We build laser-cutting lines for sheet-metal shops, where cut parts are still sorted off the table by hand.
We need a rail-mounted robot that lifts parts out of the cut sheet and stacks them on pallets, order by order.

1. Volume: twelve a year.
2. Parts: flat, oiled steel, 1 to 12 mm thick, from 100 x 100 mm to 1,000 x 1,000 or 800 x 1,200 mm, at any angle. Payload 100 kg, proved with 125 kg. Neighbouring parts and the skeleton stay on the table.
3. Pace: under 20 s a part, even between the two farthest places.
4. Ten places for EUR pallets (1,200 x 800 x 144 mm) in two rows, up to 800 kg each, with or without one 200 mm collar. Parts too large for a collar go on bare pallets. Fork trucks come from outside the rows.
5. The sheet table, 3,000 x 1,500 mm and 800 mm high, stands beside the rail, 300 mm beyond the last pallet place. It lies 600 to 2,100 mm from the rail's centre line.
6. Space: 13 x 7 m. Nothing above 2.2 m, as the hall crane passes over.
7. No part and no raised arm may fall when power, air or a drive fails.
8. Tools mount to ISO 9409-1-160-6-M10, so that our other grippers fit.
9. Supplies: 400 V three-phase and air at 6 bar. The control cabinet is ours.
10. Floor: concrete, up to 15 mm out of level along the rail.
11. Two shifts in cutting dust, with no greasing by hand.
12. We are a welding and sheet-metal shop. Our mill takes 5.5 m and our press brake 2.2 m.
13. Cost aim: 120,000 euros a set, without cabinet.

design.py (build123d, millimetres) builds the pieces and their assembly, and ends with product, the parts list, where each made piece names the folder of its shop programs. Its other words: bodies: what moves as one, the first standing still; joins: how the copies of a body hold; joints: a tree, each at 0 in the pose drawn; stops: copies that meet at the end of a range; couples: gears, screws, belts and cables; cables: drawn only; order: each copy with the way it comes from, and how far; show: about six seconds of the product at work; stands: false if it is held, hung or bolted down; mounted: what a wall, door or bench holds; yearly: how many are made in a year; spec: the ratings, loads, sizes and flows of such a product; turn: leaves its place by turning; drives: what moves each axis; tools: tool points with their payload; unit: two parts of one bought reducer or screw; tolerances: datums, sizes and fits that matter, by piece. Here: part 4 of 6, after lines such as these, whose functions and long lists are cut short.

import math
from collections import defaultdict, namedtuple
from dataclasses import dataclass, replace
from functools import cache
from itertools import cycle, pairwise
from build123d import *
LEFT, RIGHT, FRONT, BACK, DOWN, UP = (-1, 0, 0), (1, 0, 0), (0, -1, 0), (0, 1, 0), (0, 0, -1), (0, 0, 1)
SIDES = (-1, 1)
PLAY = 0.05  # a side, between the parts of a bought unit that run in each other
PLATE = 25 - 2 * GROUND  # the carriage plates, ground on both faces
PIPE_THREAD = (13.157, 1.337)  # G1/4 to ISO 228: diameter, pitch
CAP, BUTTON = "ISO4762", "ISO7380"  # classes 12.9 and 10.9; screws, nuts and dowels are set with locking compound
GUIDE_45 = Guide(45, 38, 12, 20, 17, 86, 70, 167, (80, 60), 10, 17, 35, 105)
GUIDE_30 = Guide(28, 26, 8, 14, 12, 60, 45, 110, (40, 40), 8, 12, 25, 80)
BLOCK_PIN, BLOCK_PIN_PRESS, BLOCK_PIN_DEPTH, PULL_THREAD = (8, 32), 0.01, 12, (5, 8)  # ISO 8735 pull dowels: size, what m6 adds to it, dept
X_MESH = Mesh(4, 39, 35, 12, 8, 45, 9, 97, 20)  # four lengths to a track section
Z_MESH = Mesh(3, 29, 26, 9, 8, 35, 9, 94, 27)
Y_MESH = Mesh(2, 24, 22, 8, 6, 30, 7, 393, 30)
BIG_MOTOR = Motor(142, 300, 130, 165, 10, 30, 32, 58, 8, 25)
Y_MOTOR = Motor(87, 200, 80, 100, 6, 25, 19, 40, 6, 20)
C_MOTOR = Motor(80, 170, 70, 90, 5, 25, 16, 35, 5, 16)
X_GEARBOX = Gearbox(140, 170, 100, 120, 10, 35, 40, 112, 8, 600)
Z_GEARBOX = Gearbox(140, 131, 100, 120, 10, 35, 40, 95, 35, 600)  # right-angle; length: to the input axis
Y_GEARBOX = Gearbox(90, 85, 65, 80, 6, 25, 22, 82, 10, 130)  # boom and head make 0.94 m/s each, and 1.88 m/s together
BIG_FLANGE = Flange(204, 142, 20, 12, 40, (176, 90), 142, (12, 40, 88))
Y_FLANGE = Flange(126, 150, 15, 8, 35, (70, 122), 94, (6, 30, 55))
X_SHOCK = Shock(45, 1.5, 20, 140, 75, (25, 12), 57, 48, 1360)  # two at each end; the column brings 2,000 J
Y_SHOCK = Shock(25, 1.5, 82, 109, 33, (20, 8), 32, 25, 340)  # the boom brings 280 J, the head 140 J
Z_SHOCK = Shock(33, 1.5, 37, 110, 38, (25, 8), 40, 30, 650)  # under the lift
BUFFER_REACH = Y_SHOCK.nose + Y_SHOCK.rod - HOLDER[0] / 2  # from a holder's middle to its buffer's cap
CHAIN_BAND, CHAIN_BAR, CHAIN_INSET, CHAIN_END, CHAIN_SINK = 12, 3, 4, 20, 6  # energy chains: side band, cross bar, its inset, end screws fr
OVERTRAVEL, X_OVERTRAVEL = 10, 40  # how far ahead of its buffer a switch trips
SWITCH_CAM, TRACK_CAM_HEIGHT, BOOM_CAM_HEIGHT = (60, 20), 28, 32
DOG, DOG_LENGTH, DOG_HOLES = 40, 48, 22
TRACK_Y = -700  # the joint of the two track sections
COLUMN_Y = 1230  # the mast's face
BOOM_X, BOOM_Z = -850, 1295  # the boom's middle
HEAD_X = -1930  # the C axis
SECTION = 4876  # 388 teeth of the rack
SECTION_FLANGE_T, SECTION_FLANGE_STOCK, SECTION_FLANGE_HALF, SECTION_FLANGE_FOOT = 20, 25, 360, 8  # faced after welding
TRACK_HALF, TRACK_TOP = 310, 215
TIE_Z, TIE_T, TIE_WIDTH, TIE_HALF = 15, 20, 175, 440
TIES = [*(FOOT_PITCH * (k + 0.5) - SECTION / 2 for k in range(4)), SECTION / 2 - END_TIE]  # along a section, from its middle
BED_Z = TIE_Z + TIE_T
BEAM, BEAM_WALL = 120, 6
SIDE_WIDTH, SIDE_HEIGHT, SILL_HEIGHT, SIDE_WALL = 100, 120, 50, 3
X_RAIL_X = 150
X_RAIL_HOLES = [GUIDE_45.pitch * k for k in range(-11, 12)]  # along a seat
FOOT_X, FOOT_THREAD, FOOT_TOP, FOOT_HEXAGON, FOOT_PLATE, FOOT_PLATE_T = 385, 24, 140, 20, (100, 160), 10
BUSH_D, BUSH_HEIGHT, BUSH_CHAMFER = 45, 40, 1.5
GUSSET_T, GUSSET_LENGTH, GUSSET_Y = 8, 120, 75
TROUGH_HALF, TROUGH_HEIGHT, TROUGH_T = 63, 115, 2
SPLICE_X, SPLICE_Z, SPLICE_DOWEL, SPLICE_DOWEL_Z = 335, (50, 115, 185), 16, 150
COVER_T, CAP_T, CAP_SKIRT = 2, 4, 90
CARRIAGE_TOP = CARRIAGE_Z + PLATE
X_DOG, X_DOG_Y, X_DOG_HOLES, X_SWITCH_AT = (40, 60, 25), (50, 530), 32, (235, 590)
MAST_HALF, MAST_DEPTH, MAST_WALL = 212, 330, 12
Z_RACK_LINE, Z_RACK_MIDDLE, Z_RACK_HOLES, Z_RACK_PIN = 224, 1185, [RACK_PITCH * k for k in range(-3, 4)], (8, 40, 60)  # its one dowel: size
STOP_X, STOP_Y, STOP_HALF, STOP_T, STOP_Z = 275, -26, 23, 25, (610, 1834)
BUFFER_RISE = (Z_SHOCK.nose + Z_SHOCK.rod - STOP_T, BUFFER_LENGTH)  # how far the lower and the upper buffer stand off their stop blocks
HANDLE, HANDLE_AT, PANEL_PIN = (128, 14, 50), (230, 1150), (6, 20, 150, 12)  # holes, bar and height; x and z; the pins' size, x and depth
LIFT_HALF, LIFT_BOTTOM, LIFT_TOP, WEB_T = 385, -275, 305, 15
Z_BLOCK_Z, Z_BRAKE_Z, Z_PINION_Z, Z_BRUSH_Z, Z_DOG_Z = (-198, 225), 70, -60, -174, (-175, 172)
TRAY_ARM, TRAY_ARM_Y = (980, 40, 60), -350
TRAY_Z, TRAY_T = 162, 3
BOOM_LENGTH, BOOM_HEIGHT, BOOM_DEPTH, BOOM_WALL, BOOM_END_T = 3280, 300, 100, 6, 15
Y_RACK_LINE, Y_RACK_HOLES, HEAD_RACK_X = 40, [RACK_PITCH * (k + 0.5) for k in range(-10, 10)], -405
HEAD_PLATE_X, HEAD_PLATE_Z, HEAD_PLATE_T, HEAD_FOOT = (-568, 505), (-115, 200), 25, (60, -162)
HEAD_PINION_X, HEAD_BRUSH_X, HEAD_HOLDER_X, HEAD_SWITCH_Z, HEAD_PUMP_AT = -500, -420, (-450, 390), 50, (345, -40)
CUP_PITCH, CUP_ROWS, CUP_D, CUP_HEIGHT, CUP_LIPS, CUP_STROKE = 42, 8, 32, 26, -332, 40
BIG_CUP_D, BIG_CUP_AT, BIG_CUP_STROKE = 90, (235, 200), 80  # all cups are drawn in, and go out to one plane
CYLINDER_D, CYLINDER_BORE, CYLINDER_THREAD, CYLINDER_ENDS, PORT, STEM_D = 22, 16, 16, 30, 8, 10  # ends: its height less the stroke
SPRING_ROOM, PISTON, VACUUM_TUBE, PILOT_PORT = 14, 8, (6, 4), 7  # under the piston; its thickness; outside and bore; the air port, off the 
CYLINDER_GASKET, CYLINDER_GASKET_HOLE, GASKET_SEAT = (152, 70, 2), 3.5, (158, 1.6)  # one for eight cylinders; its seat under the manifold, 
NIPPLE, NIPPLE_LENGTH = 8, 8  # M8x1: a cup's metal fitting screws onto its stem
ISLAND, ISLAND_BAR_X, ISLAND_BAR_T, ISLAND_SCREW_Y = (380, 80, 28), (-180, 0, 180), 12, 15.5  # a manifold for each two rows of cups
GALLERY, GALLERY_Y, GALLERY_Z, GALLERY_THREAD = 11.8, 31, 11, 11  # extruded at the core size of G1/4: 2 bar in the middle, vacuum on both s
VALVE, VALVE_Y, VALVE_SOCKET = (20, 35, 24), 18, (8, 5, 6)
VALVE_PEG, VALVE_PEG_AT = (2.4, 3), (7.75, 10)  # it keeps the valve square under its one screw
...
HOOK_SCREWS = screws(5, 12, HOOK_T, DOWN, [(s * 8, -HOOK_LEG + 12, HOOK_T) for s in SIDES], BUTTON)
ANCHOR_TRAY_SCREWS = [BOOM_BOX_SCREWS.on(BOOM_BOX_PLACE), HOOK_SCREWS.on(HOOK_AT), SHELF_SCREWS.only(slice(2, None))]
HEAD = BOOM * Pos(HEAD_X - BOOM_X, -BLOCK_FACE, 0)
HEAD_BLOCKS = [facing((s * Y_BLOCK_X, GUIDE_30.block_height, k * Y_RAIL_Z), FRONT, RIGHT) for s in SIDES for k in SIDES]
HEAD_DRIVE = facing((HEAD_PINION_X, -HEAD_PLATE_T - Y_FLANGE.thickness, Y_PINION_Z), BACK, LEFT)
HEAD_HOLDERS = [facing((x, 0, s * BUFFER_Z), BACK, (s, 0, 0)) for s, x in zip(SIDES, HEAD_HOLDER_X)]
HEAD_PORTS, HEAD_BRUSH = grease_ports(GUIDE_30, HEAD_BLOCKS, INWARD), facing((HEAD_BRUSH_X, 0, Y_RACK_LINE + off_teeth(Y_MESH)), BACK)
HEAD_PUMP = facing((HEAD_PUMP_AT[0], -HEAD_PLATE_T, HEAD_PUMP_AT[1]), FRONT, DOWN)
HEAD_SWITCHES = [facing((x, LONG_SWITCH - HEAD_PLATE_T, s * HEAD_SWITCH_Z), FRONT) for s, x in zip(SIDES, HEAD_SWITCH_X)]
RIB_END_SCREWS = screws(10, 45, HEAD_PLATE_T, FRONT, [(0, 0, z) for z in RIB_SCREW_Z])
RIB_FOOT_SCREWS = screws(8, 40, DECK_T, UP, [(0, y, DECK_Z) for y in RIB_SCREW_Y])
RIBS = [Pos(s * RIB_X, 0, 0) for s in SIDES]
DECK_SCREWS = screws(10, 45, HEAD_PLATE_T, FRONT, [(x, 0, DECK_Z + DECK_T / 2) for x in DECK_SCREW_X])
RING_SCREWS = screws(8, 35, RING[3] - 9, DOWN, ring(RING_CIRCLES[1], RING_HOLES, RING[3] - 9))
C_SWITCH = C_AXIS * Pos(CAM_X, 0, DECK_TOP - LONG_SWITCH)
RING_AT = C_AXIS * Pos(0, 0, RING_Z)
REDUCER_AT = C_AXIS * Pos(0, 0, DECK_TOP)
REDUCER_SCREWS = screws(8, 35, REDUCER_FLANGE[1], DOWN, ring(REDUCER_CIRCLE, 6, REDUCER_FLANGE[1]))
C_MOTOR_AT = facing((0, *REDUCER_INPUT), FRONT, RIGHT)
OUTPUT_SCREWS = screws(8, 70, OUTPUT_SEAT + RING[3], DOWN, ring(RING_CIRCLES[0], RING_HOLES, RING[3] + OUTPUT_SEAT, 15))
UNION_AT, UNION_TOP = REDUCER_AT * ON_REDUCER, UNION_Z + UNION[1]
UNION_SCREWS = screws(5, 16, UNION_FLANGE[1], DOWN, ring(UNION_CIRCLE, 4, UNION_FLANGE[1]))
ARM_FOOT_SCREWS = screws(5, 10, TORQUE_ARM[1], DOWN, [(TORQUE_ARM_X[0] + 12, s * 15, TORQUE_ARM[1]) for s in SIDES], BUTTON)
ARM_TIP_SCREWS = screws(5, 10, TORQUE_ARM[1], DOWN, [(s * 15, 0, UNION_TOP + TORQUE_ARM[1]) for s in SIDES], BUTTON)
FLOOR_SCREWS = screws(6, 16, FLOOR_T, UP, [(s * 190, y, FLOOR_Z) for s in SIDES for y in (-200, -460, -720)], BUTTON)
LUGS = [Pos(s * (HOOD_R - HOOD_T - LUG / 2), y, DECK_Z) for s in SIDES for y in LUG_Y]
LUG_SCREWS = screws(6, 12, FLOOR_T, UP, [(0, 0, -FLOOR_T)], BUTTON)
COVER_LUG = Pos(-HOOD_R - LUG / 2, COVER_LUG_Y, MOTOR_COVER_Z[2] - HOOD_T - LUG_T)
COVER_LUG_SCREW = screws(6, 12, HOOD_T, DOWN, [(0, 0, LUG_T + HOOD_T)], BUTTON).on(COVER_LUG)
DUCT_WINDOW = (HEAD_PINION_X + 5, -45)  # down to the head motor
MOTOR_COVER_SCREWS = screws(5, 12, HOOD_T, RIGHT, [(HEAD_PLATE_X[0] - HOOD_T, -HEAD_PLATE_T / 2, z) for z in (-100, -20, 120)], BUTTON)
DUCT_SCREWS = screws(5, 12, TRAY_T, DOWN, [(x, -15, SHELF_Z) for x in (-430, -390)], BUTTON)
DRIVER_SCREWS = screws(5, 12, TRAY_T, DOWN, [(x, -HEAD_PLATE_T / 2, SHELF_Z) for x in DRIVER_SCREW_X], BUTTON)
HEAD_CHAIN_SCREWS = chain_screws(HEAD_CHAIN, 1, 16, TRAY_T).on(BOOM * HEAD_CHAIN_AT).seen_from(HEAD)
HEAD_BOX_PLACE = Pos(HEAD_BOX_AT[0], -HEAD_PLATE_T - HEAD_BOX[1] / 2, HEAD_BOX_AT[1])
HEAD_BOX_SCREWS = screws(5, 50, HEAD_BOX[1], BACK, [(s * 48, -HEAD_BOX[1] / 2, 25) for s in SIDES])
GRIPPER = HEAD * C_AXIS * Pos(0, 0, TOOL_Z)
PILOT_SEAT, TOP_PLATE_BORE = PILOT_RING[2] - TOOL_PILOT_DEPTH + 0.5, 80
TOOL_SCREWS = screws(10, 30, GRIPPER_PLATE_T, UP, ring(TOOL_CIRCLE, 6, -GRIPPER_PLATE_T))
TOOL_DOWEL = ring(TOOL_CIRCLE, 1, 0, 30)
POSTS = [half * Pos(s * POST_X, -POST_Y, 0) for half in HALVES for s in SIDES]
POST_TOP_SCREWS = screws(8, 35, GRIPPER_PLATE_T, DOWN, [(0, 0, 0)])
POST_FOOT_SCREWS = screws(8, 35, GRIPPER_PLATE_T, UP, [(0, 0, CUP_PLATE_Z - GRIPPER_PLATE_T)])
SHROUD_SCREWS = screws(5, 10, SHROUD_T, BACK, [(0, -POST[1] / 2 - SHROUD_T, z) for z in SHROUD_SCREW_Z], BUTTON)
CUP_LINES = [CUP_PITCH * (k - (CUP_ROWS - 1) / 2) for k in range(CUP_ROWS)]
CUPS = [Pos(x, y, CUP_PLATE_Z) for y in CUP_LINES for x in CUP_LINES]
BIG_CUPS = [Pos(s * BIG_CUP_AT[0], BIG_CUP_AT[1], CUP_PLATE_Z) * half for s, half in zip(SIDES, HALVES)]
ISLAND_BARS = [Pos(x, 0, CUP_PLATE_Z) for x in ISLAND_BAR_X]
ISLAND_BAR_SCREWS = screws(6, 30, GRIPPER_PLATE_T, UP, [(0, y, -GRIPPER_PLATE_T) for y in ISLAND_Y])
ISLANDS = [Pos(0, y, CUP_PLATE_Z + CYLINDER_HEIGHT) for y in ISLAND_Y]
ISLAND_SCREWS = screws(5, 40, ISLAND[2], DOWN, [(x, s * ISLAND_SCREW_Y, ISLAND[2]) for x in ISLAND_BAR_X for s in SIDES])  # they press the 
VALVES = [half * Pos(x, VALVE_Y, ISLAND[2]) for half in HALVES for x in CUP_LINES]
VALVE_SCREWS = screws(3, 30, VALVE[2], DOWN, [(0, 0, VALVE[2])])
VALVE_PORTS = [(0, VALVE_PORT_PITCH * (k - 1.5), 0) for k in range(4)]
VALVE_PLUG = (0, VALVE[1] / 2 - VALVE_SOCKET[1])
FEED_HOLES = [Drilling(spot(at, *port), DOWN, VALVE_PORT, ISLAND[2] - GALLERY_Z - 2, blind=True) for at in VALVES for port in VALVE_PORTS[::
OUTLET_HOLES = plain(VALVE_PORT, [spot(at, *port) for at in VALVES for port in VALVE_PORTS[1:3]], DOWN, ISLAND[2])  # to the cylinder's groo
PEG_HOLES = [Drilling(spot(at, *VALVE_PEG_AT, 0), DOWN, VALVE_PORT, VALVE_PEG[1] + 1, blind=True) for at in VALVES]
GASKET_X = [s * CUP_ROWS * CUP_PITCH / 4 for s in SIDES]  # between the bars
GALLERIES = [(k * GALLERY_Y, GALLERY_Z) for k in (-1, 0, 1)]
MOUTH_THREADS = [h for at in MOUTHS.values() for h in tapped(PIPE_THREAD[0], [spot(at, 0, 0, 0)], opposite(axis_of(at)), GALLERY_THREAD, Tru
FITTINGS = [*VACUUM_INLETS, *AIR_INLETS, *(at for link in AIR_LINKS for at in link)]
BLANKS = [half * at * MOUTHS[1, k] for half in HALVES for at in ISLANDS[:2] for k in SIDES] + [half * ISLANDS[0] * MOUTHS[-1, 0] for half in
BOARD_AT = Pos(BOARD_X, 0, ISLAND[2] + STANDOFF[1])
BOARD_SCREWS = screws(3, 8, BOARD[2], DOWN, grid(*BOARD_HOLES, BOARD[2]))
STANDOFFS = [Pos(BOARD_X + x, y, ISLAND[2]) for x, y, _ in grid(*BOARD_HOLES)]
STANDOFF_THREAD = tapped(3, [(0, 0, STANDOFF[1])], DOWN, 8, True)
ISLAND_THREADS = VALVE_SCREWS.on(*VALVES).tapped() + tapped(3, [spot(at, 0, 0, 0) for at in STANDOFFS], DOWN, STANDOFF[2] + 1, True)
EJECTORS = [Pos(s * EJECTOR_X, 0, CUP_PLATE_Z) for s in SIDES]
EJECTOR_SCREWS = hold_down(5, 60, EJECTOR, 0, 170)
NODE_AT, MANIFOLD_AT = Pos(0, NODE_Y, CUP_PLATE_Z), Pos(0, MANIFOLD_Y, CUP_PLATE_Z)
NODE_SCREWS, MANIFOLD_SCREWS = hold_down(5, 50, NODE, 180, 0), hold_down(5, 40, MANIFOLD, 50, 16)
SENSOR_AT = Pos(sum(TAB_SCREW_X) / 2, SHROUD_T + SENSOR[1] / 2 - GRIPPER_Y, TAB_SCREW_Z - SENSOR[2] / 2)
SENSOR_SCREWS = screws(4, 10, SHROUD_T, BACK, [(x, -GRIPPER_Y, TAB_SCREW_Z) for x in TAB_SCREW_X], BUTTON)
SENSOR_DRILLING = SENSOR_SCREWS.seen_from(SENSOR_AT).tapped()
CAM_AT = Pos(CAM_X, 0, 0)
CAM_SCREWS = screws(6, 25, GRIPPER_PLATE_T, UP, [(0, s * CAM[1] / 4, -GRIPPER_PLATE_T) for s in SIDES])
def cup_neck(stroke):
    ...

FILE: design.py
@cache
def make_cylinder_gasket():
    """It hangs from z = 0, where its adhesive side sticks to the manifold."""
    t = CYLINDER_GASKET[2]
    ports = [(h.at[0] - GASKET_X[1], h.at[1], 0) for h in OUTLET_HOLES if h.at[0] > 0]
    with BuildPart() as gasket:
        panel("Z", -t, 0, CYLINDER_GASKET[:2], radius=3)
        drill(plain(CYLINDER_GASKET_HOLE, ports, DOWN, t))
    return gasket.part


@cache
def make_cup_stem(stroke):
    """As it stands drawn in; its piston and its bore are sealed."""
    piston, under, neck, (tube, bore) = CYLINDER_BORE - 2 * PLAY, SPRING_ROOM + stroke, cup_neck(stroke), VACUUM_TUBE
    tip, sleeve = neck - NIPPLE_LENGTH, tube + 2 * PLAY
    with BuildPart() as stem:
        turned([(bore, tip), (NIPPLE - 1, tip), (NIPPLE, tip + 0.5), (NIPPLE, neck), (STEM_D, neck), (STEM_D, under), (piston, under), (piston, under + PISTON), (sleeve, under + PISTON), (sleeve, 0), (bore, 0)])
    return stem.part


@cache
def make_suction_cup():
    d, h = CUP_D, CUP_HEIGHT
    with BuildPart() as cup:
        turned([(NIPPLE, 0), (14, 0), (16, -7), (d - 2, -12), (18, -18), (d, -h), (d - 3, -h), (14, -18), (d - 7, -12), (12, -NIPPLE_LENGTH), (NIPPLE, -NIPPLE_LENGTH)])
    return cup.part


@cache
def make_large_suction_cup():
    d, h = BIG_CUP_D, CUP_HEIGHT
    with BuildPart() as cup:
        turned([(NIPPLE, 0), (26, 0), (34, -8), (d - 20, -17), (d, -h), (d - 8, -h), (d - 26, -21), (24, -12), (NIPPLE, -12)])
    return cup.part


@cache
def make_valve_manifold():
    """It lies on sixteen cylinders and carries their valves."""
    with BuildPart() as manifold:
        with BuildSketch(Plane.YZ):
            Rectangle(*ISLAND[1:], align=(Align.CENTER, Align.MIN))
            with Locations(*GALLERIES):
                Circle(GALLERY / 2, mode=Mode.SUBTRACT)
        extrude(amount=ISLAND[0] / 2, both=True)
        for x in GASKET_X:
            window("Z", 0, GASKET_SEAT[1], (GASKET_SEAT[0], ISLAND[1]), (x, 0), 0)
        drill(MOUTH_THREADS)
        drill(FEED_HOLES + OUTLET_HOLES + PEG_HOLES)
        drill(ISLAND_SCREWS.clear() + ISLAND_THREADS)
    return manifold.part


@cache
def make_cup_valve():
    """One pulse joins 2 bar to the cylinder and vacuum to the cup; the other vents both through its own silencer. Its spool isn't drawn."""
    with BuildPart() as valve:
        panel("Z", 0, VALVE[2], VALVE[:2], radius=1)
        panel("Z", VALVE[2], VALVE[2] + VALVE_SOCKET[2], VALVE_SOCKET[:2], VALVE_PLUG)  # keyed socket: common, set, reset
        window("Z", 0, GASKET_GROOVE[1], (GASKET_GROOVE[0], VALVE[1]), radius=0)
        rod(VALVE_PEG[0], (*VALVE_PEG_AT, 0), DOWN, VALVE_PEG[1])
        drill(plain(VALVE_PORT, VALVE_PORTS, UP, VALVE[2] / 3) + VALVE_SCREWS.clear())
    return valve.part


@cache
def make_valve_gasket():
    t, inside = VALVE_GASKET_T, 2 * VALVE_Y + VALVE[1] + 1
    with BuildPart() as gasket:
        panel("Z", 0, t, (2 * CUP_LINES[-1] + GASKET_RUNG, inside + 2 * GASKET_SIDE), radius=2)
        for left, right in pairwise(CUP_LINES):
            window("Z", 0, t, (CUP_PITCH - GASKET_RUNG, inside), ((left + right) / 2, 0), 1)
        drill(plain(VALVE_PORT, [(*h.at[:2], 0) for h in FEED_HOLES + OUTLET_HOLES], UP, t))
        drill(plain(VALVE_SCREWS.m + 0.2, [(at.position.X, at.position.Y, 0) for at in VALVES], UP, t))
    return gasket.part


@cache
def make_push_in_fitting():
    flats, height, length = FITTING
    with BuildPart() as fitting:
        rod(PIPE_THREAD[0], (0, 0, 0), DOWN, PIPE_STUD)
        hexagon(flats, 0, height)
        rod(flats - 3, (0, 0, 0), UP, length)
        rod(6, (0, 0, -PIPE_STUD), UP, PIPE_STUD, Mode.SUBTRACT)
        rod(8, (0, 0, 0), UP, length, Mode.SUBTRACT)
    return fitting.part


@cache
def make_blanking_plug():
    d, height = BLANK
    with BuildPart() as plug:
        turned([(0, -PIPE_STUD), (PIPE_THREAD[0], -PIPE_STUD), (PIPE_THREAD[0], 0), (d, 0), (d, height), (0, height)])
        hexagon(6, height - 5, height, Mode.SUBTRACT)
    return plug.part


@cache
def make_board_standoff():
    flats, height, stud_length = STANDOFF
    with BuildPart() as standoff:
        hexagon(flats, 0, height)
        rod(3, (0, 0, 0), DOWN, stud_length)
        drill(STANDOFF_THREAD)
    return standoff.part


@cache
def make_valve_driver_board():
    with BuildPart() as board:
        panel("Z", 0, BOARD[2], BOARD[:2])
        drill(BOARD_SCREWS.clear())
    return board.part


@cache
def make_ejector():
    return housing(EJECTOR, EJECTOR_SCREWS.clear())


@cache
def make_bus_node():
    return housing(NODE, NODE_SCREWS.clear())


@cache
def make_air_manifold():
    return housing(MANIFOLD, MANIFOLD_SCREWS.clear())


@cache
def make_sheet_sensor():
    return housing(SENSOR, SENSOR_DRILLING)


# ================================================================ stands and pallets

STANDS = {(s, k): Pos(s * STAND_X, k * STAND_PITCH, 0) * Rot(0, 0, 90 + 90 * s) for s in SIDES for k in STAND_ROW}
PALLET_AT = Pos(PALLET_X, 0, STAND_HEIGHT)
SIGN_PLACE = Pos(*SIGN_AT, STAND_HEIGHT)
SIGN_SLOPE = SIGN[0] + 8


@cache
def make_stand_left_side():
    x, y, z, t, bend = STAND_LENGTH / 2, STAND_WIDTH / 2, STAND_HEIGHT, STAND_T, 2 * STAND_T
    with BuildPart() as side:
        bent("X", bend - x, x - t, [(y, 0), (y, z), (y - STAND_LEDGE, z), (y - STAND_LEDGE, z - STAND_HEM)], t)
        bent("Z", 0, z - bend, [(0, y), (-x, y), (-x, y - STAND_HEM)], t)
        bent("Y", y - STAND_LEDGE + bend, y - STAND_HEM - 1, [(0, z), (-x, z), (-x, z - STAND_HEM)], t)
    return side.part


@cache
def make_stand_right_side():
    with BuildPart() as side:
        add(mirror(make_stand_left_side(), Plane.XZ, mode=Mode.PRIVATE))
    return side.part


@cache
def make_stand_end():
    x, y, z, t, bend = STAND_LENGTH / 2, STAND_WIDTH / 2, STAND_HEIGHT, STAND_T, 2 * STAND_T
    inner = y - STAND_LEDGE - 1
    with BuildPart() as end:
        bent("Y", -inner, inner, [(x, z / 2), (x, z), (x - STAND_END_LEDGE, z)], t)
        bent("Y", bend - y, y - bend, [(x - STAND_FOOT, 0), (x, 0), (x, z / 2)], t)
        slab(x - t, x, -y, y, bend, z - bend)
        drill(plain(14, [(x - STAND_FOOT + 25, s * STAND_ANCHORS / 2, 0) for s in SIDES], UP, t))  # M12 floor anchors
    return end.part


@cache
def make_stand_foot():
    """Its corner lies in the fold at a side's open end; on the right side it is turned over."""
    (length, width, t), relief = OPEN_FOOT, OPEN_FOOT_RELIEF
    with BuildPart() as foot:
        plate("Z", 0, t, [(relief, 0), (0, -relief), (0, -width), (length, -width), (length, 0)])
        drill(plain(14, [(length / 2, -width / 2, 0)], UP, t))  # M12 floor anchor
    return foot.part


@cache
def make_left_pallet_guide():
    """It holds a pallet's corner that lies at the origin, with the pallet toward +x and +y."""
    (long, short), t, h = GUIDE_LEGS, STAND_T, GUIDE_HEIGHT
    out, up = GUIDE_FLARE * math.sin(math.radians(GUIDE_ANGLE)), GUIDE_FLARE * math.cos(math.radians(GUIDE_ANGLE))
    with BuildPart() as guide:
        bent("Z", 0, h - t, [(long, 0), (0, 0), (0, short)], t)
        bent("X", t, long, [(0, 0), (0, h), (-out, h + up)], t)
        bent("Y", t, short, [(0, 0), (0, h), (-out, h + up)], t)
    return guide.part


@cache
def make_right_pallet_guide():
    with BuildPart() as guide:
        add(mirror(make_left_pallet_guide(), Plane.XZ, mode=Mode.PRIVATE))
    return guide.part


@cache
def make_sign_bracket():
    a = math.radians(SIGN_ANGLE)
    with BuildPart() as bracket:
        bent("Y", -SIGN[1] / 2 - 3, SIGN[1] / 2 + 3, [(-SIGN_FOOT, 0), (0, 0), (SIGN_SLOPE * math.cos(a), SIGN_SLOPE * math.sin(a))], SIGN_T)
    return bracket.part


@cache
def make_number_plate():
    with BuildPart() as sign:
        panel("Z", 0, SIGN[2], SIGN[:2], radius=4)
    return sign.part


@cache
def make_order_tag():
    with BuildPart() as tag:
        panel("Z", 0, TAG[2], TAG[:2], radius=4)
    return tag.part


@cache
def make_pallet():
    (length, width, height), t, narrow, wide = PALLET, PALLET_BOARD, PALLET_NARROW, PALLET_WIDE
    runners = [(-(width - narrow) / 2, narrow), (0, wide), ((width - narrow) / 2, narrow)]
    deck = [(s * y, w) for s in SIDES for y, w in (((width - wide) / 2, wide), ((width - wide) / 4, narrow))] + [(0, wide)]
    with BuildPart() as pallet:
        for y, w in runners:
            panel("Z", 0, t, (length, w), (0, y))
        for x in (-(length - wide) / 2, 0, (length - wide) / 2):
            for y, w in runners:
                panel("Z", t, height - 2 * t, (wide, w), (x, y))
            panel("Z", height - 2 * t, height - t, (wide, width), (x, 0))
        for y, w in deck:
            panel("Z", height - t, height, (length, w), (0, y))
    return pallet.part


@cache
def make_pallet_collar():
    """Four boards round a floor liner."""
    length, width, _ = PALLET
    with BuildPart() as collar:
        for s in SIDES:
            panel("Z", 0, COLLAR_HEIGHT, (length - 2 * COLLAR_GAP, COLLAR_T), (0, s * (width - COLLAR_T) / 2))
            panel("Z", 0, COLLAR_HEIGHT, (COLLAR_T, width - 2 * COLLAR_GAP), (s * (length - COLLAR_T) / 2, 0))
        with BuildSketch() as liner:
            Rectangle(length - 2 * COLLAR_T, width - 2 * COLLAR_T)
            chamfer(liner.vertices(), COLLAR_GAP - COLLAR_T + 2)
        extrude(amount=LINER_T)
    return collar.part


@cache
def make_collar_hinge():
    """At the collar's corner, with the boards toward +x and +y."""
    gap, t = COLLAR_GAP, COLLAR_T
    with BuildPart() as hinge:
        plate("Z", 0, COLLAR_HEIGHT, [(gap, 2), (gap, t), (t, gap), (2, gap)])
        rod(12, (gap / 2, gap / 2, 0), UP, COLLAR_HEIGHT)
    return hinge.part


# ================================================================ where each copy lies, what joins it, and the order of assembly

AT, BODIES, JOINS, SCREW_SIZES = defaultdict(list), defaultdict(list, ground=[]), [], {}


def place(name, body, places):
    """Lays copies of a piece on a body, and gives their names."""
    names = [f"{name}-{len(AT[name]) + k + 1}" for k in range(len(places))]
    AT[name] += places
    BODIES[body] += names
    return names


def within(frame, places):
    return [frame * at for at in places]


def heading(frame, way):
    return numbers(Vector(spot(frame, *way)) - frame.position)


def put(copies, way=UP, travel=300):
    return {"put": copies, "from": way, "travel": travel}


def group(name, steps, way=UP, travel=300):
    return [{"group": name, "steps": steps}, put(["@" + name], way, travel)]


def join(these, those, how):
    JOINS.extend([a, b, how] for a in these for b in those)


def screw_in(name, body, places, travel):
    """Steps that bring copies in along their own axes, one step for each direction."""
    ways = defaultdict(list)
    for copy, at in zip(place(name, body, places), places):
        ways[axis_of(at)].append(copy)
    return [put(copies, way, travel) for way, copies in ways.items()]


def fasten(body, row, *frames, travel=None):
    name = f"{'Cap' if row.kind == CAP else 'Button'} screw M{row.m}x{row.length}"
    SCREW_SIZES[name] = (row.kind, row.m, row.length)
    return screw_in(name, body, list(row.on(*frames).spots), travel or row.length + 5)


def press_in(name, body, places, seats, travel):
    steps = screw_in(name, body, places, travel)
    JOINS.extend([copy, seat, "press"] for copy, seat in zip(BODIES[body][-len(places) :], cycle(seats)))
    return steps


def dowel(body, d, length, places, seats):
    """Dowels m6, drawn at their nominal size, each pressed into its H7 seat."""
    return press_in(f"Dowel {d}x{length}", body, places, seats, length + 15)


def pin_blocks(pins, seat):
    return press_in("Pull dowel", "lift", [LIFT * at * Pos(0, 0, -BLOCK_PIN_DEPTH) for at in pins], seat, BLOCK_PIN[1] + 15)


def far_side(row, t, frame):
    """Where the nuts of a row of screws stand, behind a sheet."""
    return [frame * at * Pos(0, 0, -row.grip - t) * Rot(180, 0, 0) for at in row.spots]


def clinched(name, body, frame, t, rows, way=UP):
    """A sheet that gets its self-clinching nuts, and goes on."""
    sheet, places = place(name, body, [frame]), [at for row in rows for at in far_side(row, t, frame)]
    return group(sheet[0].lower(), [put(sheet), *press_in(f"Clinch nut M{rows[0].m}", body, places, sheet, 10)], way)


def boom_buffers(body, holders, grip):
    return [*screw_in("Buffer holder", body, holders, 30), *fasten(body, holder_screws(grip), *holders), *screw_in("Boom buffer", body, [at * IN_HOLDER for at in holders], Y_SHOCK.nose + Y_SHOCK.rod + 5)]


def grease_pump(body, at):
    return [*screw_in("Grease pump", body, [at], 100), *fasten(body, PUMP_SCREWS, at)]


def grommet(body, at, sheet):
    copy = place("Slot grommet", body, [at])
    join(copy, sheet, "snap")
    return put(copy, UP, 20)


def lay_chain(axis, fixed, moving, at):
    return {"put": place(f"{axis} energy chain", fixed, [at]) + place(f"{axis} energy chain end", moving, [at]), "in_place": "threaded"}


def servo_drive(axis, kind, body, at, rack_at, mesh, gearbox, flange, motor_turn=0):
    """Gearbox, flange, pinion and motor are built aside, and go in along the shaft."""
    size, motor = ("Large", BIG_MOTOR) if flange is BIG_FLANGE else ("Small", Y_MOTOR)
    pitch = math.pi * mesh.module
    rolled = ((rack_at.inverse() * at).position.X + rack_length(mesh) / 2) % pitch
    shaft_at, hub_at = at * Rot(0, 0, -math.degrees(rolled / pitch_radius(mesh))), at * motor_place(gearbox)
    motor_at = hub_at * Rot(0, 0, motor_turn)
    out, back = axis_of(at), opposite(axis_of(motor_at))
    case, output, hub = place(f"{kind} gearbox", body, [at]), place(f"{kind} gearbox output", f"{axis} pinion", [shaft_at]), place(f"{kind} gearbox input", f"{axis} rotor", [hub_at])
    pinion, stator, rotor = place(f"{kind} pinion", f"{axis} pinion", [shaft_at]), place(f"{size} motor", body, [motor_at]), place(f"{size} motor rotor", f"{axis} rotor", [hub_at])
    join(pinion, output, "press")
    join(rotor, hub, "clamp")
    DRIVE_UNITS[axis] = DriveUnit(body, at, motor_at, motor, mesh, gearbox.ratio, gearbox.peak, *output, *hub, *pinion, *stator, *rotor)
    seat, (d, length, x) = place(f"{size} drive flange", body, [at]), flange.pivot
    steps = [
        put(case + output + hub),
        put(seat, out, 150),
        *dowel(body, d, length, [at * Pos(x, 0, 0)], seat),
        *fasten(body, gearbox_screws(gearbox, flange), at),
        put(pinion, out, 60),
        put(stator + rotor, back, 80),
        *fasten(body, motor_screws(motor), motor_at),
        *fasten(f"{axis} rotor", hub_screw(motor), hub_at, travel=motor.size),
    ]
    washers = screw_in(f"Washer M{flange.screw}", body, [at * facing(p, DOWN) for p in grid(*flange.holes)], 10)
    return [*group(f"{axis} drive", steps, opposite(out), 600), *washers, *fasten(body, flange_screws(flange), at)]


DriveUnit = namedtuple("DriveUnit", "body at motor_at motor mesh ratio peak output hub pinion stator rotor")
DRIVE_UNITS = {}


SHOCK_FACE = SECTION - X_SHOCK.rod
TRAVEL_RANGE = [TRACK_Y + s * (SHOCK_FACE - X_DOG[1] / 2) - COLUMN_Y - y for s, y in zip(SIDES, X_DOG_Y)]
TRACK_CAMS = [Pos(s * X_SWITCH_AT[0], COLUMN_Y + X_SWITCH_AT[1] + end - s * (X_OVERTRAVEL - SWITCH_CAM[0] / 2), TRACK_TOP) * ALONG_TRACK for s, end in zip(SIDES, TRAVEL_RANGE)]


def track_section(number, frame):
    halves = within(frame, HALVES)
    ties = within(frame, [Pos(0, y, TIE_Z) for y in TIES])
    feet = [frame * Pos(s * FOOT_X, y, 0) for y in TIES for s in SIDES]
    tube_x = SIDE_WIDTH / 2 - TRACK_HALF
    tie = place("Cross tie", "ground", ties)
    beam = place("Rail beam", "ground", [h * Pos(-X_RAIL_X, 0, BED_Z + BEAM / 2) for h in halves])
    sill = place("Sill tube", "ground", [h * Pos(tube_x, 0, BED_Z + SILL_HEIGHT / 2) for h in halves])
    side = place("Side tube", "ground", [h * Pos(tube_x, 0, TRACK_TOP - SIDE_HEIGHT / 2) for h in halves])
    seat = place("Rail seat", "ground", [h * SEAT * at for h in halves for at in LENGTHS])
    flange = place("Section flange", "ground", [h * Pos(0, SECTION / 2, 0) for h in halves])
    gusset = place("Foot gusset", "ground", [t * h * Pos(TRACK_HALF, s * GUSSET_Y, TIE_T) for t in ties for h in HALVES for s in SIDES])
    bush = place("Foot bush", "ground", [f * Pos(0, 0, BED_Z) for f in feet])
    cam = place("Track cam", "ground", [TRACK_CAMS[-number]])
    join(beam + sill, tie + flange, "weld")  # all MAG fillets; seats and flanges are milled on the welded section
    join(side, flange, "weld")
    join(cam, [side[1]], "weld")
    for k in (0, 1):
        join([beam[k]], [sill[k], side[k], *seat[2 * k : 2 * k + 2]], "weld")
        join([sill[k]], [g for n, g in enumerate(gusset) if n // 2 % 2 != k], "weld")
    for k, one in enumerate(tie):
        join([one], gusset[4 * k : 4 * k + 4] + bush[2 * k : 2 * k + 2], "weld")
    steps = [
        put(tie), put(beam), put(sill), put(side), put(seat),
        *(put([one], heading(h, BACK), 50) for one, h in zip(flange, halves)),
        put(bush), put(gusset), put(cam),
        put(place("Levelling foot", "ground", feet), DOWN, 160),
        put(place("Nut M24", "ground", [f * Pos(0, 0, BED_Z + BUSH_HEIGHT) for f in feet]), UP, 200),
    ]
    return group(f"track section {number}", steps)


def splice(frame):
    return [*fasten("ground", SPLICE_BOLTS, frame), *screw_in("Nut M16", "ground", far_side(SPLICE_BOLTS, 0, frame), 30)]


TRACK_ENDS = [TRACK * half * Pos(0, SECTION, 0) for half in HALVES]


def troughs():
    """Those of the front section get their glide decks first."""
    steps = [put(place("Chain trough", "ground", within(SECTIONS[0], TROUGHS)))]
    for k, at in enumerate(within(SECTIONS[1], TROUGHS), 1):
        steps += group(f"decked trough {k}", [put(place("Chain trough", "ground", [at])), *clinched("Glide deck", "ground", at, TROUGH_T, [GLIDE_SCREWS]), *fasten("ground", GLIDE_SCREWS, at)])
    return steps + fasten("ground", TROUGH_SCREWS, *SECTIONS, travel=60)


def track():
    rails = [TRACK * half * X_RAIL for half in HALVES]
    steps = [*track_section(1, SECTIONS[0]), *track_section(2, SECTIONS[1])]
    steps += dowel("ground", SPLICE_DOWEL, 2 * SECTION_FLANGE_T, [TRACK * Pos(0, -SECTION_FLANGE_T, 0) * facing(p, BACK) for p in SPLICE_DOWELS], ["Section flange-2"])
    steps += [*splice(TRACK), *troughs()]
    for name, lengths in (("X rail", X_RAILS), ("X end rail", X_END_RAILS)):  # each is set in line with the one before, by a clamp across their joint
        copies = place(name, "ground", lengths)
        steps += [put(copies[0::2]), put(copies[1::2])]
    steps += fasten("ground", rail_screws(GUIDE_45, whole_track(X_RAIL_HOLES)), *rails)
    steps += [put(place("X rack", "ground", [TRACK * X_RACK])), *fasten("ground", rack_screws(X_MESH, whole_track(SEAT_RACK_HOLES)), TRACK * X_RACK)]  # a gauge rack sets the pitch across each joint
    blocks = place("X runner block", "column", within(COLUMN, X_BLOCKS))
    steps += [put(blocks[0::2], BACK, 3000), put(blocks[1::2], BACK, 3000)]
    for frame in TRACK_ENDS:
        steps += [put(place("Track end plate", "ground", [frame]), heading(frame, BACK), 50), *splice(frame)]
        steps += screw_in("Shock absorber", "ground", [frame * facing(p, BACK) for p in SHOCKS], 110)
    return steps + [*fasten("ground", EARTH_SCREW, TRACK_ENDS[1]), put(place("Base connector", "ground", [TRACK_ENDS[1] * CONNECTOR_AT]), FRONT, 50), *fasten("ground", CONNECTOR_SCREWS, TRACK_ENDS[1] * CONNECTOR_AT)]


def mast():
    foot, face, back = (place(name, "column", [COLUMN]) for name in ("Mast foot", "Mast face", "Mast back"))
    sides = place("Mast side", "column", [COLUMN * Pos(s * (MAST_HALF - MAST_WALL / 2), 0, 0) for s in SIDES])
    ribs = place("Mast rib", "column", within(COLUMN, MAST_RIBS))
    stops = [copy for name, z in zip(("Lower stop block", "Stop block"), STOP_Z) for copy in place(name, "column", [COLUMN * Pos(STOP_X, STOP_Y, z)])]
    heels = place("Mast heel", "column", [COLUMN * Pos(s * (MAST_HALF - MAST_WALL), 0, 0) for s in SIDES])
    join(face, foot + sides + ribs + stops, "weld")  # all MAG fillets; the foot and the face's lanes are then milled square to each other
    join(sides, foot + ribs + back, "weld")
    join(sides[1:], stops, "weld")
    join(back, foot, "weld")
    join(heels, foot + back, "weld")
    return group("mast", [put(face), put(foot, BACK, 100), put(sides, BACK, 400), put(ribs, BACK, 400), put(back, BACK, 250), put(heels, BACK, 250), put(stops, RIGHT, 100)], UP, 700)

def column():
    dogs, (d, length, _, depth) = within(COLUMN, X_DOGS), PANEL_PIN
    carriage = [put(place("X carriage", "column", [COLUMN])), put(place("Travel dog", "column", dogs), DOWN, 50), *fasten("column", X_DOG_SCREWS, *dogs)]
    carriage += screw_in("Long rack brush", "column", [COLUMN * X_BRUSH], 40)
    carriage += dowel("column", d, length, [COLUMN * facing(p, BACK) * Pos(0, 0, -depth) for p in PANEL_PINS], ["X carriage-1"])
    lower, upper = (COLUMN * facing((STOP_X, STOP_Y, z), DOWN) for z in STOP_Z)
    blocks = place("Z runner block", "lift", within(LIFT, Z_BLOCKS))
    tape = place("Height tape", "column", [COLUMN * HEIGHT_TAPE_AT])
    join(tape, ["Mast face-1"], "glue")  # self-adhesive
    return [
        *group("carriage", carriage),
        *fasten("column", block_screws(GUIDE_45).on(*X_BLOCKS), COLUMN),
        put(place("Chain spacer", "column", [COLUMN * X_SPACER_AT])),
        lay_chain("X", "ground", "column", X_CHAIN_AT),
        *fasten("ground", X_CHAIN_FIXED_SCREWS, Pos()),
        *screw_in("Nut M5", "ground", far_side(X_CHAIN_FIXED_SCREWS, TROUGH_T, Pos()), 15),
        *fasten("column", X_CHAIN_SCREWS, COLUMN),
        *screw_in("Short limit switch", "column", within(COLUMN, X_SWITCHES), 40),
        *servo_drive("travel", "X", "column", COLUMN * X_DRIVE, TRACK * X_RACK * X_RACK_LENGTHS[0], X_MESH, X_GEARBOX, BIG_FLANGE, -90),
        *mast(),
        *dowel("column", 12, 40, [COLUMN * Pos(x, y, CARRIAGE_TOP - MAST_DOWEL_DEPTH) for x, y in MAST_DOWELS], ["X carriage-1"]),
        *fasten("column", MAST_BOLTS, COLUMN),
        *grease_pump("column", COLUMN * COLUMN_PUMP),
        put(place("Z rail", "column", within(COLUMN, Z_RAILS)), FRONT, 100),
        *fasten("column", Z_RAIL_SCREWS, COLUMN),
        put(place("Z rack", "column", [COLUMN * Z_RACK]), FRONT, 100),
        *dowel("column", *Z_RACK_PIN[:2], [COLUMN * Z_RACK * Z_RACK_PIN_AT * facing((0, 0, Z_RACK_PIN[1]), DOWN)], ["Mast face-1"]),
        *fasten("column", Z_RACK_SCREWS, COLUMN),
        put(tape, FRONT, 100),
        put(blocks[0::2], UP, 900),
        put(place("Rail brake", "lift", within(LIFT, Z_BRAKES)), UP, 650),
        put(blocks[1::2], UP, 500),
        *screw_in("Lift shock absorber", "column", [lower], Z_SHOCK.nose + Z_SHOCK.rod + 5),
        *screw_in("Lift buffer", "column", [upper], 20),
    ]


def lift():
    back, webs = place("Lift back plate", "lift", [LIFT]), place("Lift web", "lift", [LIFT * RIGHT_WEB.inverse(), LIFT * RIGHT_WEB])
    decks, dogs = place("Lift deck", "lift", within(LIFT, LIFT_DECKS)), within(LIFT, Z_DOGS)
    arm = place("Tray arm", "lift", [LIFT * Pos(-LIFT_HALF - WEB_T - TRAY_ARM[0] / 2, TRAY_ARM_Y, TRAY_Z - TRAY_ARM[2] / 2)])
    flanges = place("Web flange", "lift", within(LIFT, WEB_FLANGES))
    join(back, webs + decks, "weld")  # MAG fillets; the lanes and the flanges are then milled parallel
    join(webs, decks, "weld")
    join(webs[:1], flanges[:1] + arm, "weld")
    join(webs[1:], flanges[1:], "weld")
    frame = [
        put(back),
        put(decks, FRONT, 50),
        put(webs[:1], LEFT, 50),
        put(webs[1:], RIGHT, 50),
        put(flanges, FRONT, 50),
        put(arm, LEFT, 50),
        put(place("Chain arm", "lift", [LIFT * ARM_AT]), BACK, 50),
        *fasten("lift", ARM_SCREWS, LIFT),
        put(place("Stop dog", "lift", dogs), BACK, 200),
        *fasten("lift", DOG_SCREWS, *dogs),
        put(place("Reader spacer", "lift", [LIFT * READER_AT]), BACK, 100),
        put(place("Height reader", "lift", [LIFT * READER_AT]), BACK, 100),
        *fasten("lift", READER_SCREWS, LIFT * READER_AT),
        *screw_in("Short limit switch", "lift", within(LIFT, Z_SWITCHES), 40),
        *screw_in("Rack brush", "lift", [LIFT * Z_BRUSH], 40),
    ]
    return [
        *group("lift frame", frame, FRONT, 400),
        *fasten("lift", Z_BLOCK_SCREWS, LIFT),
        *pin_blocks(Z_BLOCK_PINS, back),
        *fasten("lift", Z_BRAKE_SCREWS, LIFT),
        *servo_drive("lift", "Z", "lift", LIFT * Z_DRIVE, COLUMN * Z_RACK, Z_MESH, Z_GEARBOX, BIG_FLANGE),
        put(place("Lift junction box", "lift", [LIFT * LIFT_BOX_PLACE]), FRONT, 200),
        *fasten("lift", LIFT_BOX_SCREWS, LIFT * LIFT_BOX_PLACE),
        put(place("Brake valve", "lift", [LIFT * BRAKE_VALVE_PLACE]), FRONT, 150),
        *fasten("lift", BRAKE_VALVE_SCREWS, LIFT * BRAKE_VALVE_PLACE),
        *grease_pump("lift", LIFT * LIFT_PUMP),
        lay_chain("Z", "column", "lift", COLUMN * Z_CHAIN_AT),
        *fasten("lift", Z_CHAIN_SCREWS, LIFT),
        *fasten("column", Z_CHAIN_FIXED_SCREWS, COLUMN),
        put(place("Column junction box", "column", [COLUMN * COLUMN_BOX_PLACE]), BACK, 300),
        *fasten("column", COLUMN_BOX_SCREWS, COLUMN * COLUMN_BOX_PLACE),
        put(place("Cable clamp", "column", [COLUMN * CABLE_CLAMP_AT]), BACK, 300),
        *fasten("column", CABLE_CLAMP_SCREWS, COLUMN * CABLE_CLAMP_AT),
    ]


def boom():
    rails, racks, ends = within(BOOM, Y_RAILS), within(BOOM, Y_RACKS), within(BOOM, BOOM_ENDS)
    tube, strips, rack_strips = place("Boom tube", "boom", [BOOM]), place("Rail strip", "boom", [at * length for at in rails for length in RAIL_STRIPS]), place("Rack strip", "boom", [at * UNDER_RACK for at in racks])
    bulkheads, pads, cams = place("Boom bulkhead", "boom", ends), place("Tray pad", "boom", within(BOOM, PADS)), place("Boom cam", "boom", within(BOOM, BOOM_CAMS))
    join(tube, strips + rack_strips + bulkheads + pads + cams, "weld")  # stitched MAG fillets; the strips are then milled
    steps = [put(tube), put(strips[:4:2] + rack_strips[:1], FRONT, 50), put(strips[1:4:2], FRONT, 50), put(strips[4::2] + rack_strips[1:] + cams, BACK, 50), put(strips[5::2], BACK, 50), put(pads), put(bulkheads[:1], LEFT, 50), put(bulkheads[1:], RIGHT, 50)]
    steps += [*screw_in("Y rail", "boom", rails, 100), *fasten("boom", rail_screws(GUIDE_30, Y_RAIL_SCREWS), *rails)]
    steps += [put([one], opposite(axis_of(at)), 100) for one, at in zip(place("Y rack", "boom", racks), racks)]
    steps += fasten("boom", rack_screws(Y_MESH, Y_RACK_HOLES), *racks)
    for blocks in (place("Y runner block", "head", within(HEAD, HEAD_BLOCKS)), place("Y runner block", "lift", within(LIFT, BOOM_BLOCKS))):
        steps += [put(blocks[:2], LEFT, BOOM_LENGTH), put(blocks[2:], RIGHT, BOOM_LENGTH)]
    plates = place("Boom end plate", "boom", ends)
    steps += [put(plates[:1], LEFT, 50), put(plates[1:], RIGHT, 50), *fasten("boom", BOOM_END_SCREWS, *ends)]
    steps += screw_in("End grommet", "boom", [at * facing((0, 0, 0), RIGHT) for at in ends], 30)
    JOINS.extend([f"End grommet-{k + 1}", one, "snap"] for k, one in enumerate(plates))
    front = [put(place("Lift front plate", "lift", [LIFT])), *boom_buffers("lift", within(LIFT, BOOM_HOLDERS), PLATE), *screw_in("Rack brush", "lift", [LIFT * BOOM_BRUSH], 40)]
    front += screw_in("Long limit switch", "lift", within(LIFT, BOOM_SWITCHES), 60)
    steps += [
        *group("lift front", front, BACK, 200),
        *fasten("lift", BOOM_BLOCK_SCREWS, LIFT),
        *pin_blocks(BOOM_BLOCK_PINS, ["Lift front plate-1"]),
        *servo_drive("boom", "Y", "lift", LIFT * BOOM_DRIVE, racks[1], Y_MESH, Y_GEARBOX, Y_FLANGE),
        *clinched("Boom tray", "boom", BOOM, TRAY_T, BOOM_TRAY_NUTS),
        *clinched("Anchor tray", "boom", BOOM, TRAY_T, ANCHOR_TRAY_SCREWS),
        *fasten("boom", BOOM_TRAY_SCREWS.on(*PADS), BOOM),
        put(place("Boom junction box", "boom", [BOOM * BOOM_BOX_PLACE])),
        *fasten("boom", BOOM_BOX_SCREWS, BOOM * BOOM_BOX_PLACE),
        put(place("Tray hook", "boom", [BOOM * HOOK_AT])),
        *fasten("boom", HOOK_SCREWS, BOOM * HOOK_AT),
        put(place("Chain shelf", "boom", [BOOM])),
        *fasten("boom", SHELF_SCREWS, BOOM),
    ]
    tray = [put(place("Lift tray", "lift", [LIFT])), grommet("lift", LIFT * Pos(*LIFT_TRAY_WINDOW, TRAY_Z), ["Lift tray-1"]), lay_chain("Boom", "lift", "boom", LIFT * BOOM_CHAIN_AT), *fasten("lift", BOOM_CHAIN_FIXED_SCREWS, LIFT)]
    return [
        *group("boom", steps, FRONT, 600),
        *fasten("lift", WEB_SCREWS.on(*WEB_FLANGES), LIFT),
        *group("chain tray", tray, UP, 700),
        *fasten("lift", LIFT_TRAY_SCREWS, LIFT),
        *fasten("boom", BOOM_CHAIN_SCREWS, BOOM),
        put(place("Chain guard", "lift", [LIFT]), UP, 400),
        *fasten("lift", GUARD_SCREWS, LIFT),
    ]


def head():
    ribs, union = within(HEAD, RIBS), HEAD * UNION_AT
    arm = [
        put(place("Head plate", "head", [HEAD])),
        put(place("Arm deck", "head", [HEAD]), FRONT, 50),
        *fasten("head", DECK_SCREWS, HEAD),
        put(place("Arm rib", "head", ribs)),
        *fasten("head", RIB_END_SCREWS, *ribs),
        *fasten("head", RIB_FOOT_SCREWS, *ribs),
        *boom_buffers("head", within(HEAD, HEAD_HOLDERS), HEAD_PLATE_T),
        *screw_in("Rack brush", "head", [HEAD * HEAD_BRUSH], 40),
        *grease_pump("head", HEAD * HEAD_PUMP),
        *screw_in("Long limit switch", "head", within(HEAD, [*HEAD_SWITCHES, C_SWITCH]), 60),
        put(place("Head input box", "head", [HEAD * HEAD_BOX_PLACE])),
        *fasten("head", HEAD_BOX_SCREWS, HEAD * HEAD_BOX_PLACE),
    ]
    motor_at = HEAD * REDUCER_AT * C_MOTOR_AT
    hub, rotor = place("C reducer input", "turn rotor", [motor_at]), place("C motor rotor", "turn rotor", [motor_at])
    join(rotor, hub, "clamp")
    reducer = [
        put(place("C reducer", "head", [HEAD * REDUCER_AT]) + place("C reducer output", "gripper", [HEAD * REDUCER_AT]) + hub),
        put(place("C motor", "head", [motor_at]) + rotor, BACK, 60),
        *fasten("head", motor_screws(C_MOTOR), motor_at),
        *fasten("turn rotor", hub_screw(C_MOTOR), motor_at, travel=C_MOTOR.size),
    ]
    return [
        *group("arm", arm, FRONT, 200),
        *fasten("head", block_screws(GUIDE_30, HEAD_PLATE_T).on(*HEAD_BLOCKS), HEAD),
        *servo_drive("head", "Y", "head", HEAD * HEAD_DRIVE, BOOM * Y_RACKS[0], Y_MESH, Y_GEARBOX, Y_FLANGE),
        put(place("Hood floor", "head", [HEAD]), DOWN, 50),
        *fasten("head", FLOOR_SCREWS, HEAD),
        put(place("Bearing outer ring", "head", [HEAD * RING_AT]) + place("Bearing inner ring", "gripper", [HEAD * RING_AT])),
        *fasten("head", RING_SCREWS, HEAD * RING_AT),
        *group("turn drive", reducer),
        *fasten("head", REDUCER_SCREWS, HEAD * REDUCER_AT),
        put(place("C flange", "gripper", [GRIPPER]), DOWN, 150),
        *fasten("gripper", OUTPUT_SCREWS, HEAD * RING_AT),
        put(place("Rotary union", "head", [union]) + place("Rotary union rotor", "gripper", [union])),
        *fasten("gripper", UNION_SCREWS, union),
        put(place("Torque arm", "head", [union])),
        *fasten("head", ARM_FOOT_SCREWS, union),
        *fasten("head", ARM_TIP_SCREWS, union),
        put(place("Chain driver", "head", [HEAD])),
        *fasten("head", DRIVER_SCREWS, HEAD),
        lay_chain("Head", "boom", "head", BOOM * HEAD_CHAIN_AT),
        *fasten("boom", HEAD_CHAIN_FIXED_SCREWS, BOOM),
        *fasten("head", HEAD_CHAIN_SCREWS, HEAD),
        put(place("Cable duct", "head", [HEAD])),
        *fasten("head", DUCT_SCREWS, HEAD),
        grommet("head", HEAD * Pos(*DUCT_WINDOW, HEAD_PLATE_Z[1]), ["Cable duct-1"]),
    ]


Cup = namedtuple("Cup", "at stroke cylinder stem")
CUP_SLIDES = {}


def suction_cups(names, bodies, places, stroke):
    """Each cup slides on a body of its own."""
    cylinders, stems, cups = place(names[0], "gripper", places), [], []
    for body, at, cylinder in zip(bodies, places, cylinders):
        stems += place(names[1], body, [at])
        cups += place(names[2], body, [at * Pos(0, 0, cup_neck(stroke))])
        CUP_SLIDES[body] = Cup(at, stroke, cylinder, stems[-1])
    return put(cylinders + stems, UP, 200), put(cups, DOWN, 80)


def gripper():
    posts, bars, islands, ejectors = (within(GRIPPER, places) for places in (POSTS, ISLAND_BARS, ISLANDS, EJECTORS))
    boards, valves, standoffs = ([at * one for at in islands for one in places] for places in ([BOARD_AT], VALVES, STANDOFFS))
    manifolds = []
    for at in islands:
        manifold, gaskets = place("Valve manifold", "gripper", [at]), place("Cylinder gasket", "gripper", [at * Pos(x, 0, GASKET_SEAT[1]) for x in GASKET_X])
        join(gaskets, manifold, "glue")  # self-adhesive sheet
        manifolds += group(manifold[0].lower(), [put(manifold), put(gaskets, DOWN, 10)], UP, 100)
    cylinders, cups = suction_cups(("Lifting cylinder", "Cup stem", "Suction cup"), [f"cup {k + 1}" for k in range(len(CUPS))], within(GRIPPER, CUPS), CUP_STROKE)
    big_cylinders, big_cups = suction_cups(("Long lifting cylinder", "Long cup stem", "Large suction cup"), ("left cup", "right cup"), within(GRIPPER, BIG_CUPS), BIG_CUP_STROKE)
    frame = [
        put(place("Gripper top plate", "gripper", [GRIPPER])),
        put(place("Turn cam", "gripper", [GRIPPER * CAM_AT])),
        *fasten("gripper", CAM_SCREWS, GRIPPER * CAM_AT),
        put(place("Gripper post", "gripper", posts), DOWN, 50),
        *fasten("gripper", POST_TOP_SCREWS, *posts),
        put(place("Pilot ring", "gripper", [GRIPPER * Pos(0, 0, -PILOT_SEAT)]), UP, 30),
        *dowel("gripper", 10, 20, [GRIPPER * Pos(*TOOL_DOWEL[0][:2], -9.5)], ["Gripper top plate-1"]),
    ]
    unit = [
        put(place("Cup plate", "gripper", [GRIPPER])),
        put(place("Island bar", "gripper", bars)),
        *fasten("gripper", ISLAND_BAR_SCREWS, *bars),
        cylinders,
        big_cylinders,
        cups,
        put(place("Ejector", "gripper", ejectors) + place("Bus node", "gripper", [GRIPPER * NODE_AT]) + place("Air manifold", "gripper", [GRIPPER * MANIFOLD_AT])),
        *fasten("gripper", EJECTOR_SCREWS, *ejectors),
        *fasten("gripper", NODE_SCREWS, GRIPPER * NODE_AT),
        *fasten("gripper", MANIFOLD_SCREWS, GRIPPER * MANIFOLD_AT),
        *manifolds,
        *fasten("gripper", ISLAND_SCREWS, *islands),
        *screw_in("Blanking plug", "gripper", within(GRIPPER, BLANKS), 15),
        *screw_in("Push-in fitting", "gripper", within(GRIPPER, FITTINGS), 15),
        put(place("Valve gasket", "gripper", [at * Pos(0, 0, ISLAND[2]) for at in islands]), UP, 10),
        put(place("Cup valve", "gripper", valves), UP, 40),
        *fasten("gripper", VALVE_SCREWS, *valves),
        *screw_in("Board standoff", "gripper", standoffs, 15),
        put(place("Valve driver board", "gripper", boards)),
        *fasten("gripper", BOARD_SCREWS, *boards),
    ]
    shroud = [put(place("Gripper shroud", "gripper", [GRIPPER])), put(place("Sheet sensor", "gripper", [GRIPPER * SENSOR_AT]), DOWN, 60), *fasten("gripper", SENSOR_SCREWS, GRIPPER)]
    return [
        *group("gripper frame", frame, DOWN, 100),
        *fasten("gripper", TOOL_SCREWS, GRIPPER),
        *group("cup unit", unit, DOWN, 180),
        *fasten("gripper", POST_FOOT_SCREWS, *posts),
        big_cups,
        *group("shroud", shroud, FRONT, 560),
        put(place("Gripper back panel", "gripper", [GRIPPER]), BACK, 50),
        *fasten("gripper", SHROUD_SCREWS, *posts),
    ]


def covers():
    wall, back, lid = (place(name, "head", [HEAD]) for name in ("Hood wall", "Hood back", "Hood lid"))
    lugs = place("Hood lug", "head", within(HEAD, [*LUGS, COVER_LUG]))
    join(wall, back + lid + lugs, "weld")  # TIG, ground flush outside
    join(lid, back, "weld")
    handles = within(COLUMN, HANDLES)
    door = [put(place("Service panel", "column", [COLUMN])), *screw_in("Bow handle", "column", handles, 20), *fasten("column", HANDLE_SCREWS, *handles)]
    return [
        *group("hood", [put(wall), put(lugs[:-1], DOWN, 50), put(lugs[-1:], LEFT, 50), put(back, BACK, 50), put(lid)], UP, 400),
        *fasten("head", LUG_SCREWS.on(*LUGS), HEAD),
        put(place("Motor cover", "head", [HEAD]), LEFT, 200),
        *fasten("head", MOTOR_COVER_SCREWS, HEAD),
        *fasten("head", COVER_LUG_SCREW, HEAD),
        *clinched("Column cap", "column", COLUMN, CAP_T, [COVER_SCREWS, PANEL_SCREWS[1]]),
        *fasten("column", CAP_SCREWS, COLUMN * MAST_RIBS[-1]),
        put(place("Left cover", "column", [COLUMN]), LEFT, 200),
        put(place("Right cover", "column", [COLUMN]), RIGHT, 200),
        *fasten("column", SKIRT_SCREWS, COLUMN),
        *fasten("column", COVER_SCREWS, COLUMN),
        {"group": "service panel", "steps": door},
        {"put": ["@service panel"], "path": [(0, 100, 0), (0, 0, 100)]},
        *(step for row in PANEL_SCREWS for step in fasten("column", row, COLUMN)),
    ]


def stand(number, frame, loaded):
    left, right, end = (place(name, "ground", [frame]) for name in ("Stand left side", "Stand right side", "Stand end"))
    pallet_at = frame * PALLET_AT
    x, y = PALLET[0] / 2 + PALLET_GAP, PALLET[1] / 2 + PALLET_GAP
    a, b = place("Left pallet guide", "ground", [pallet_at * h * Pos(-x, -y, 0) for h in HALVES]), place("Right pallet guide", "ground", [pallet_at * h * Pos(-x, y, 0) for h in HALVES])
    bracket, tag = place("Sign bracket", "ground", [frame * SIGN_PLACE]), place("Order tag", "ground", [frame * Pos(*TAG_AT, STAND_HEIGHT)])
    sign = place("Number plate", "ground", [frame * SIGN_PLACE * Rot(0, -SIGN_ANGLE, 0) * Pos(SIGN_SLOPE / 2 + 3, 0, SIGN_T)])
    join(left, end + [a[1], b[0]] + bracket, "weld")  # all MAG fillets
    join(right, end + [a[0], b[1]], "weld")
    u, v = STAND_T - STAND_LENGTH / 2, STAND_WIDTH / 2 - STAND_T
    feet = place("Stand foot", "ground", [frame * Pos(u, v, 0), frame * Pos(u, -v, OPEN_FOOT[2]) * Rot(180, 0, 0)])
    join(feet[:1], left, "weld")
    join(feet[1:], right, "weld")
    join(sign, bracket, "glue")  # foam tape
    join(tag, right, "glue")
    steps = group(f"stand {number}", [put(end), put(left + right, heading(frame, LEFT), 100), put(feet, DOWN, 50), put(a + b + bracket), put(sign + tag)], heading(frame, LEFT), 300)
    if loaded:
        collar_at = pallet_at * Pos(0, 0, PALLET[2])
        corners = [collar_at * Pos(x, y, 0) * Rot(0, 0, turn) for (x, y, _), turn in zip(grid(*PALLET[:2]), (0, 270, 90, 180))]
        pallet, collar = place("Pallet", "ground", [pallet_at]), place("Pallet collar", "ground", [collar_at])
        join(pallet, left + right, "rests")
        join(collar, pallet, "rests")
        steps += [put(pallet, UP, 120), put(collar + place("Collar hinge", "ground", corners), UP, 50)]
    return steps


ORDER = [*track(), *column(), *lift(), *boom(), *head(), *gripper(), *covers()]
for count, ((row, k), at) in enumerate(STANDS.items(), 1):
    ORDER += stand(count, at, k in LOADED[row])

# ================================================================ axes: the slides end where they meet their buffers

LIFT_RANGE = [STOP_Z[0] + STOP_T + BUFFER_RISE[0] + DOG / 2 - BOOM_Z - Z_DOG_Z[0], STOP_Z[1] - BUFFER_RISE[1] - DOG / 2 - BOOM_Z - Z_DOG_Z[1]]
BOOM_RANGE = [s * BOOM_STROKE - BOOM_X for s in SIDES]
HEAD_RANGE = [BOOM_X + s * (BOOM_LENGTH / 2 - BUFFER_REACH) - HEAD_X - x for s, x in zip(SIDES, HEAD_HOLDER_X)]
TURN_RANGE = [-185, 185]  # the controller's limits; with the rotary union it needs no hard stop

# motor torques in N m, rated and peak, at 3000 rpm; the gearboxes pass 95%, the C reducer 80%; the peaks of the Y and C motors are their amplifiers' limits, but the C motor's is 2.1 when braking
MOTOR_TORQUE, MOTOR_RPM = {BIG_MOTOR: (15.9, 45), Y_MOTOR: (4.8, 6.3), C_MOTOR: (2.4, 3.3)}, 3000
PILOT_AIR, CUP_SPRING = 0.2, 10  # N/mm2 on a cup's piston; N of its spring


def slide(name, on, moves, at, axis, limits):
    return {"name": name, "type": "slide", "on": on, "moves": moves, "at": at, "axis": axis, "range": limits}


def hinge(name, on, at):
    return {"name": name, "type": "hinge", "on": on, "moves": name, "at": spot(at, 0, 0, 0), "axis": axis_of(at)}


def linear_drive(axis):
    unit = DRIVE_UNITS[axis]
    rated, peak = (round(min(torque * unit.ratio * 0.95, unit.peak) / pitch_radius(unit.mesh) * 1000, -1) for torque in MOTOR_TORQUE[unit.motor])
    return {"joint": axis, "by": [unit.stator, unit.rotor], "rated": rated, "peak": peak, "speed": round(MOTOR_RPM / 60 / unit.ratio * 2 * math.pi * pitch_radius(unit.mesh), -1), "brake": True}


def gearing(axis, rack_copy, sense):
    unit = DRIVE_UNITS[axis]
    return [
        {"follows": f"{axis} pinion", "drive": axis, "ratio": sense * math.degrees(1 / pitch_radius(unit.mesh)), "between": [unit.pinion, rack_copy]},
        {"follows": f"{axis} rotor", "drive": f"{axis} pinion", "ratio": unit.ratio, "between": [unit.hub, unit.output], "unit": True},
    ]


def cylinder_drive(joint, cup):
    force = round(PILOT_AIR * math.pi * (CYLINDER_BORE**2 - VACUUM_TUBE[0] ** 2) / 4 - CUP_SPRING)
    return {"joint": joint, "by": [cup.cylinder, cup.stem], "rated": force, "peak": force, "speed": 100}


# ================================================================ cables and hoses


def on(body, frame, *corners):
    """Corners of a cable's way; a fourth number is the radius of the bend there."""
    return [(body, Vector(spot(frame, *c[:3])), c[3] if len(c) > 3 else None) for c in corners]


def cable(d, finish, way):
    """Straight from corner to corner, with bends of 3.2 diameters."""
    ahead = [(b[1] - a[1]).normalized() for a, b in pairwise(way)]
    through = [(way[0][0], way[0][1], ahead[0])]
    for (body, corner, radius), before, after in zip(way[1:], ahead, ahead[1:]):
        back = (radius or 3.2 * d) * math.tan(math.radians(before.get_angle(after)) / 2)
        through += [(body, corner - before * back, before), (body, corner + after * back, after)]
    through.append((way[-1][0], way[-1][1], ahead[-1]))
    apart = through[:1] + [b for a, b in pairwise(through) if (b[1] - a[1]).length > 0.5]
    return {"d": d, "finish": finish, "through": [[body, numbers(point), numbers(direction)] for body, point, direction in apart]}


def through_chain(chain, at, fixed, moving, offset):
    r = chain.radius
    bend = on(moving, at, (-r, -r, offset, r), (-r, r, offset, r))
    return on(fixed, at, (chain.fixed - CHAIN_END, -r, offset)) + bend + on(moving, at, (chain.moving - 2 * CHAIN_END, r, offset))


def into_plug(body, motor_at, motor, lead):
    x, y, z = plug_mouth(motor)
    return on(body, motor_at, (x, y, z + lead), (x, y, z))
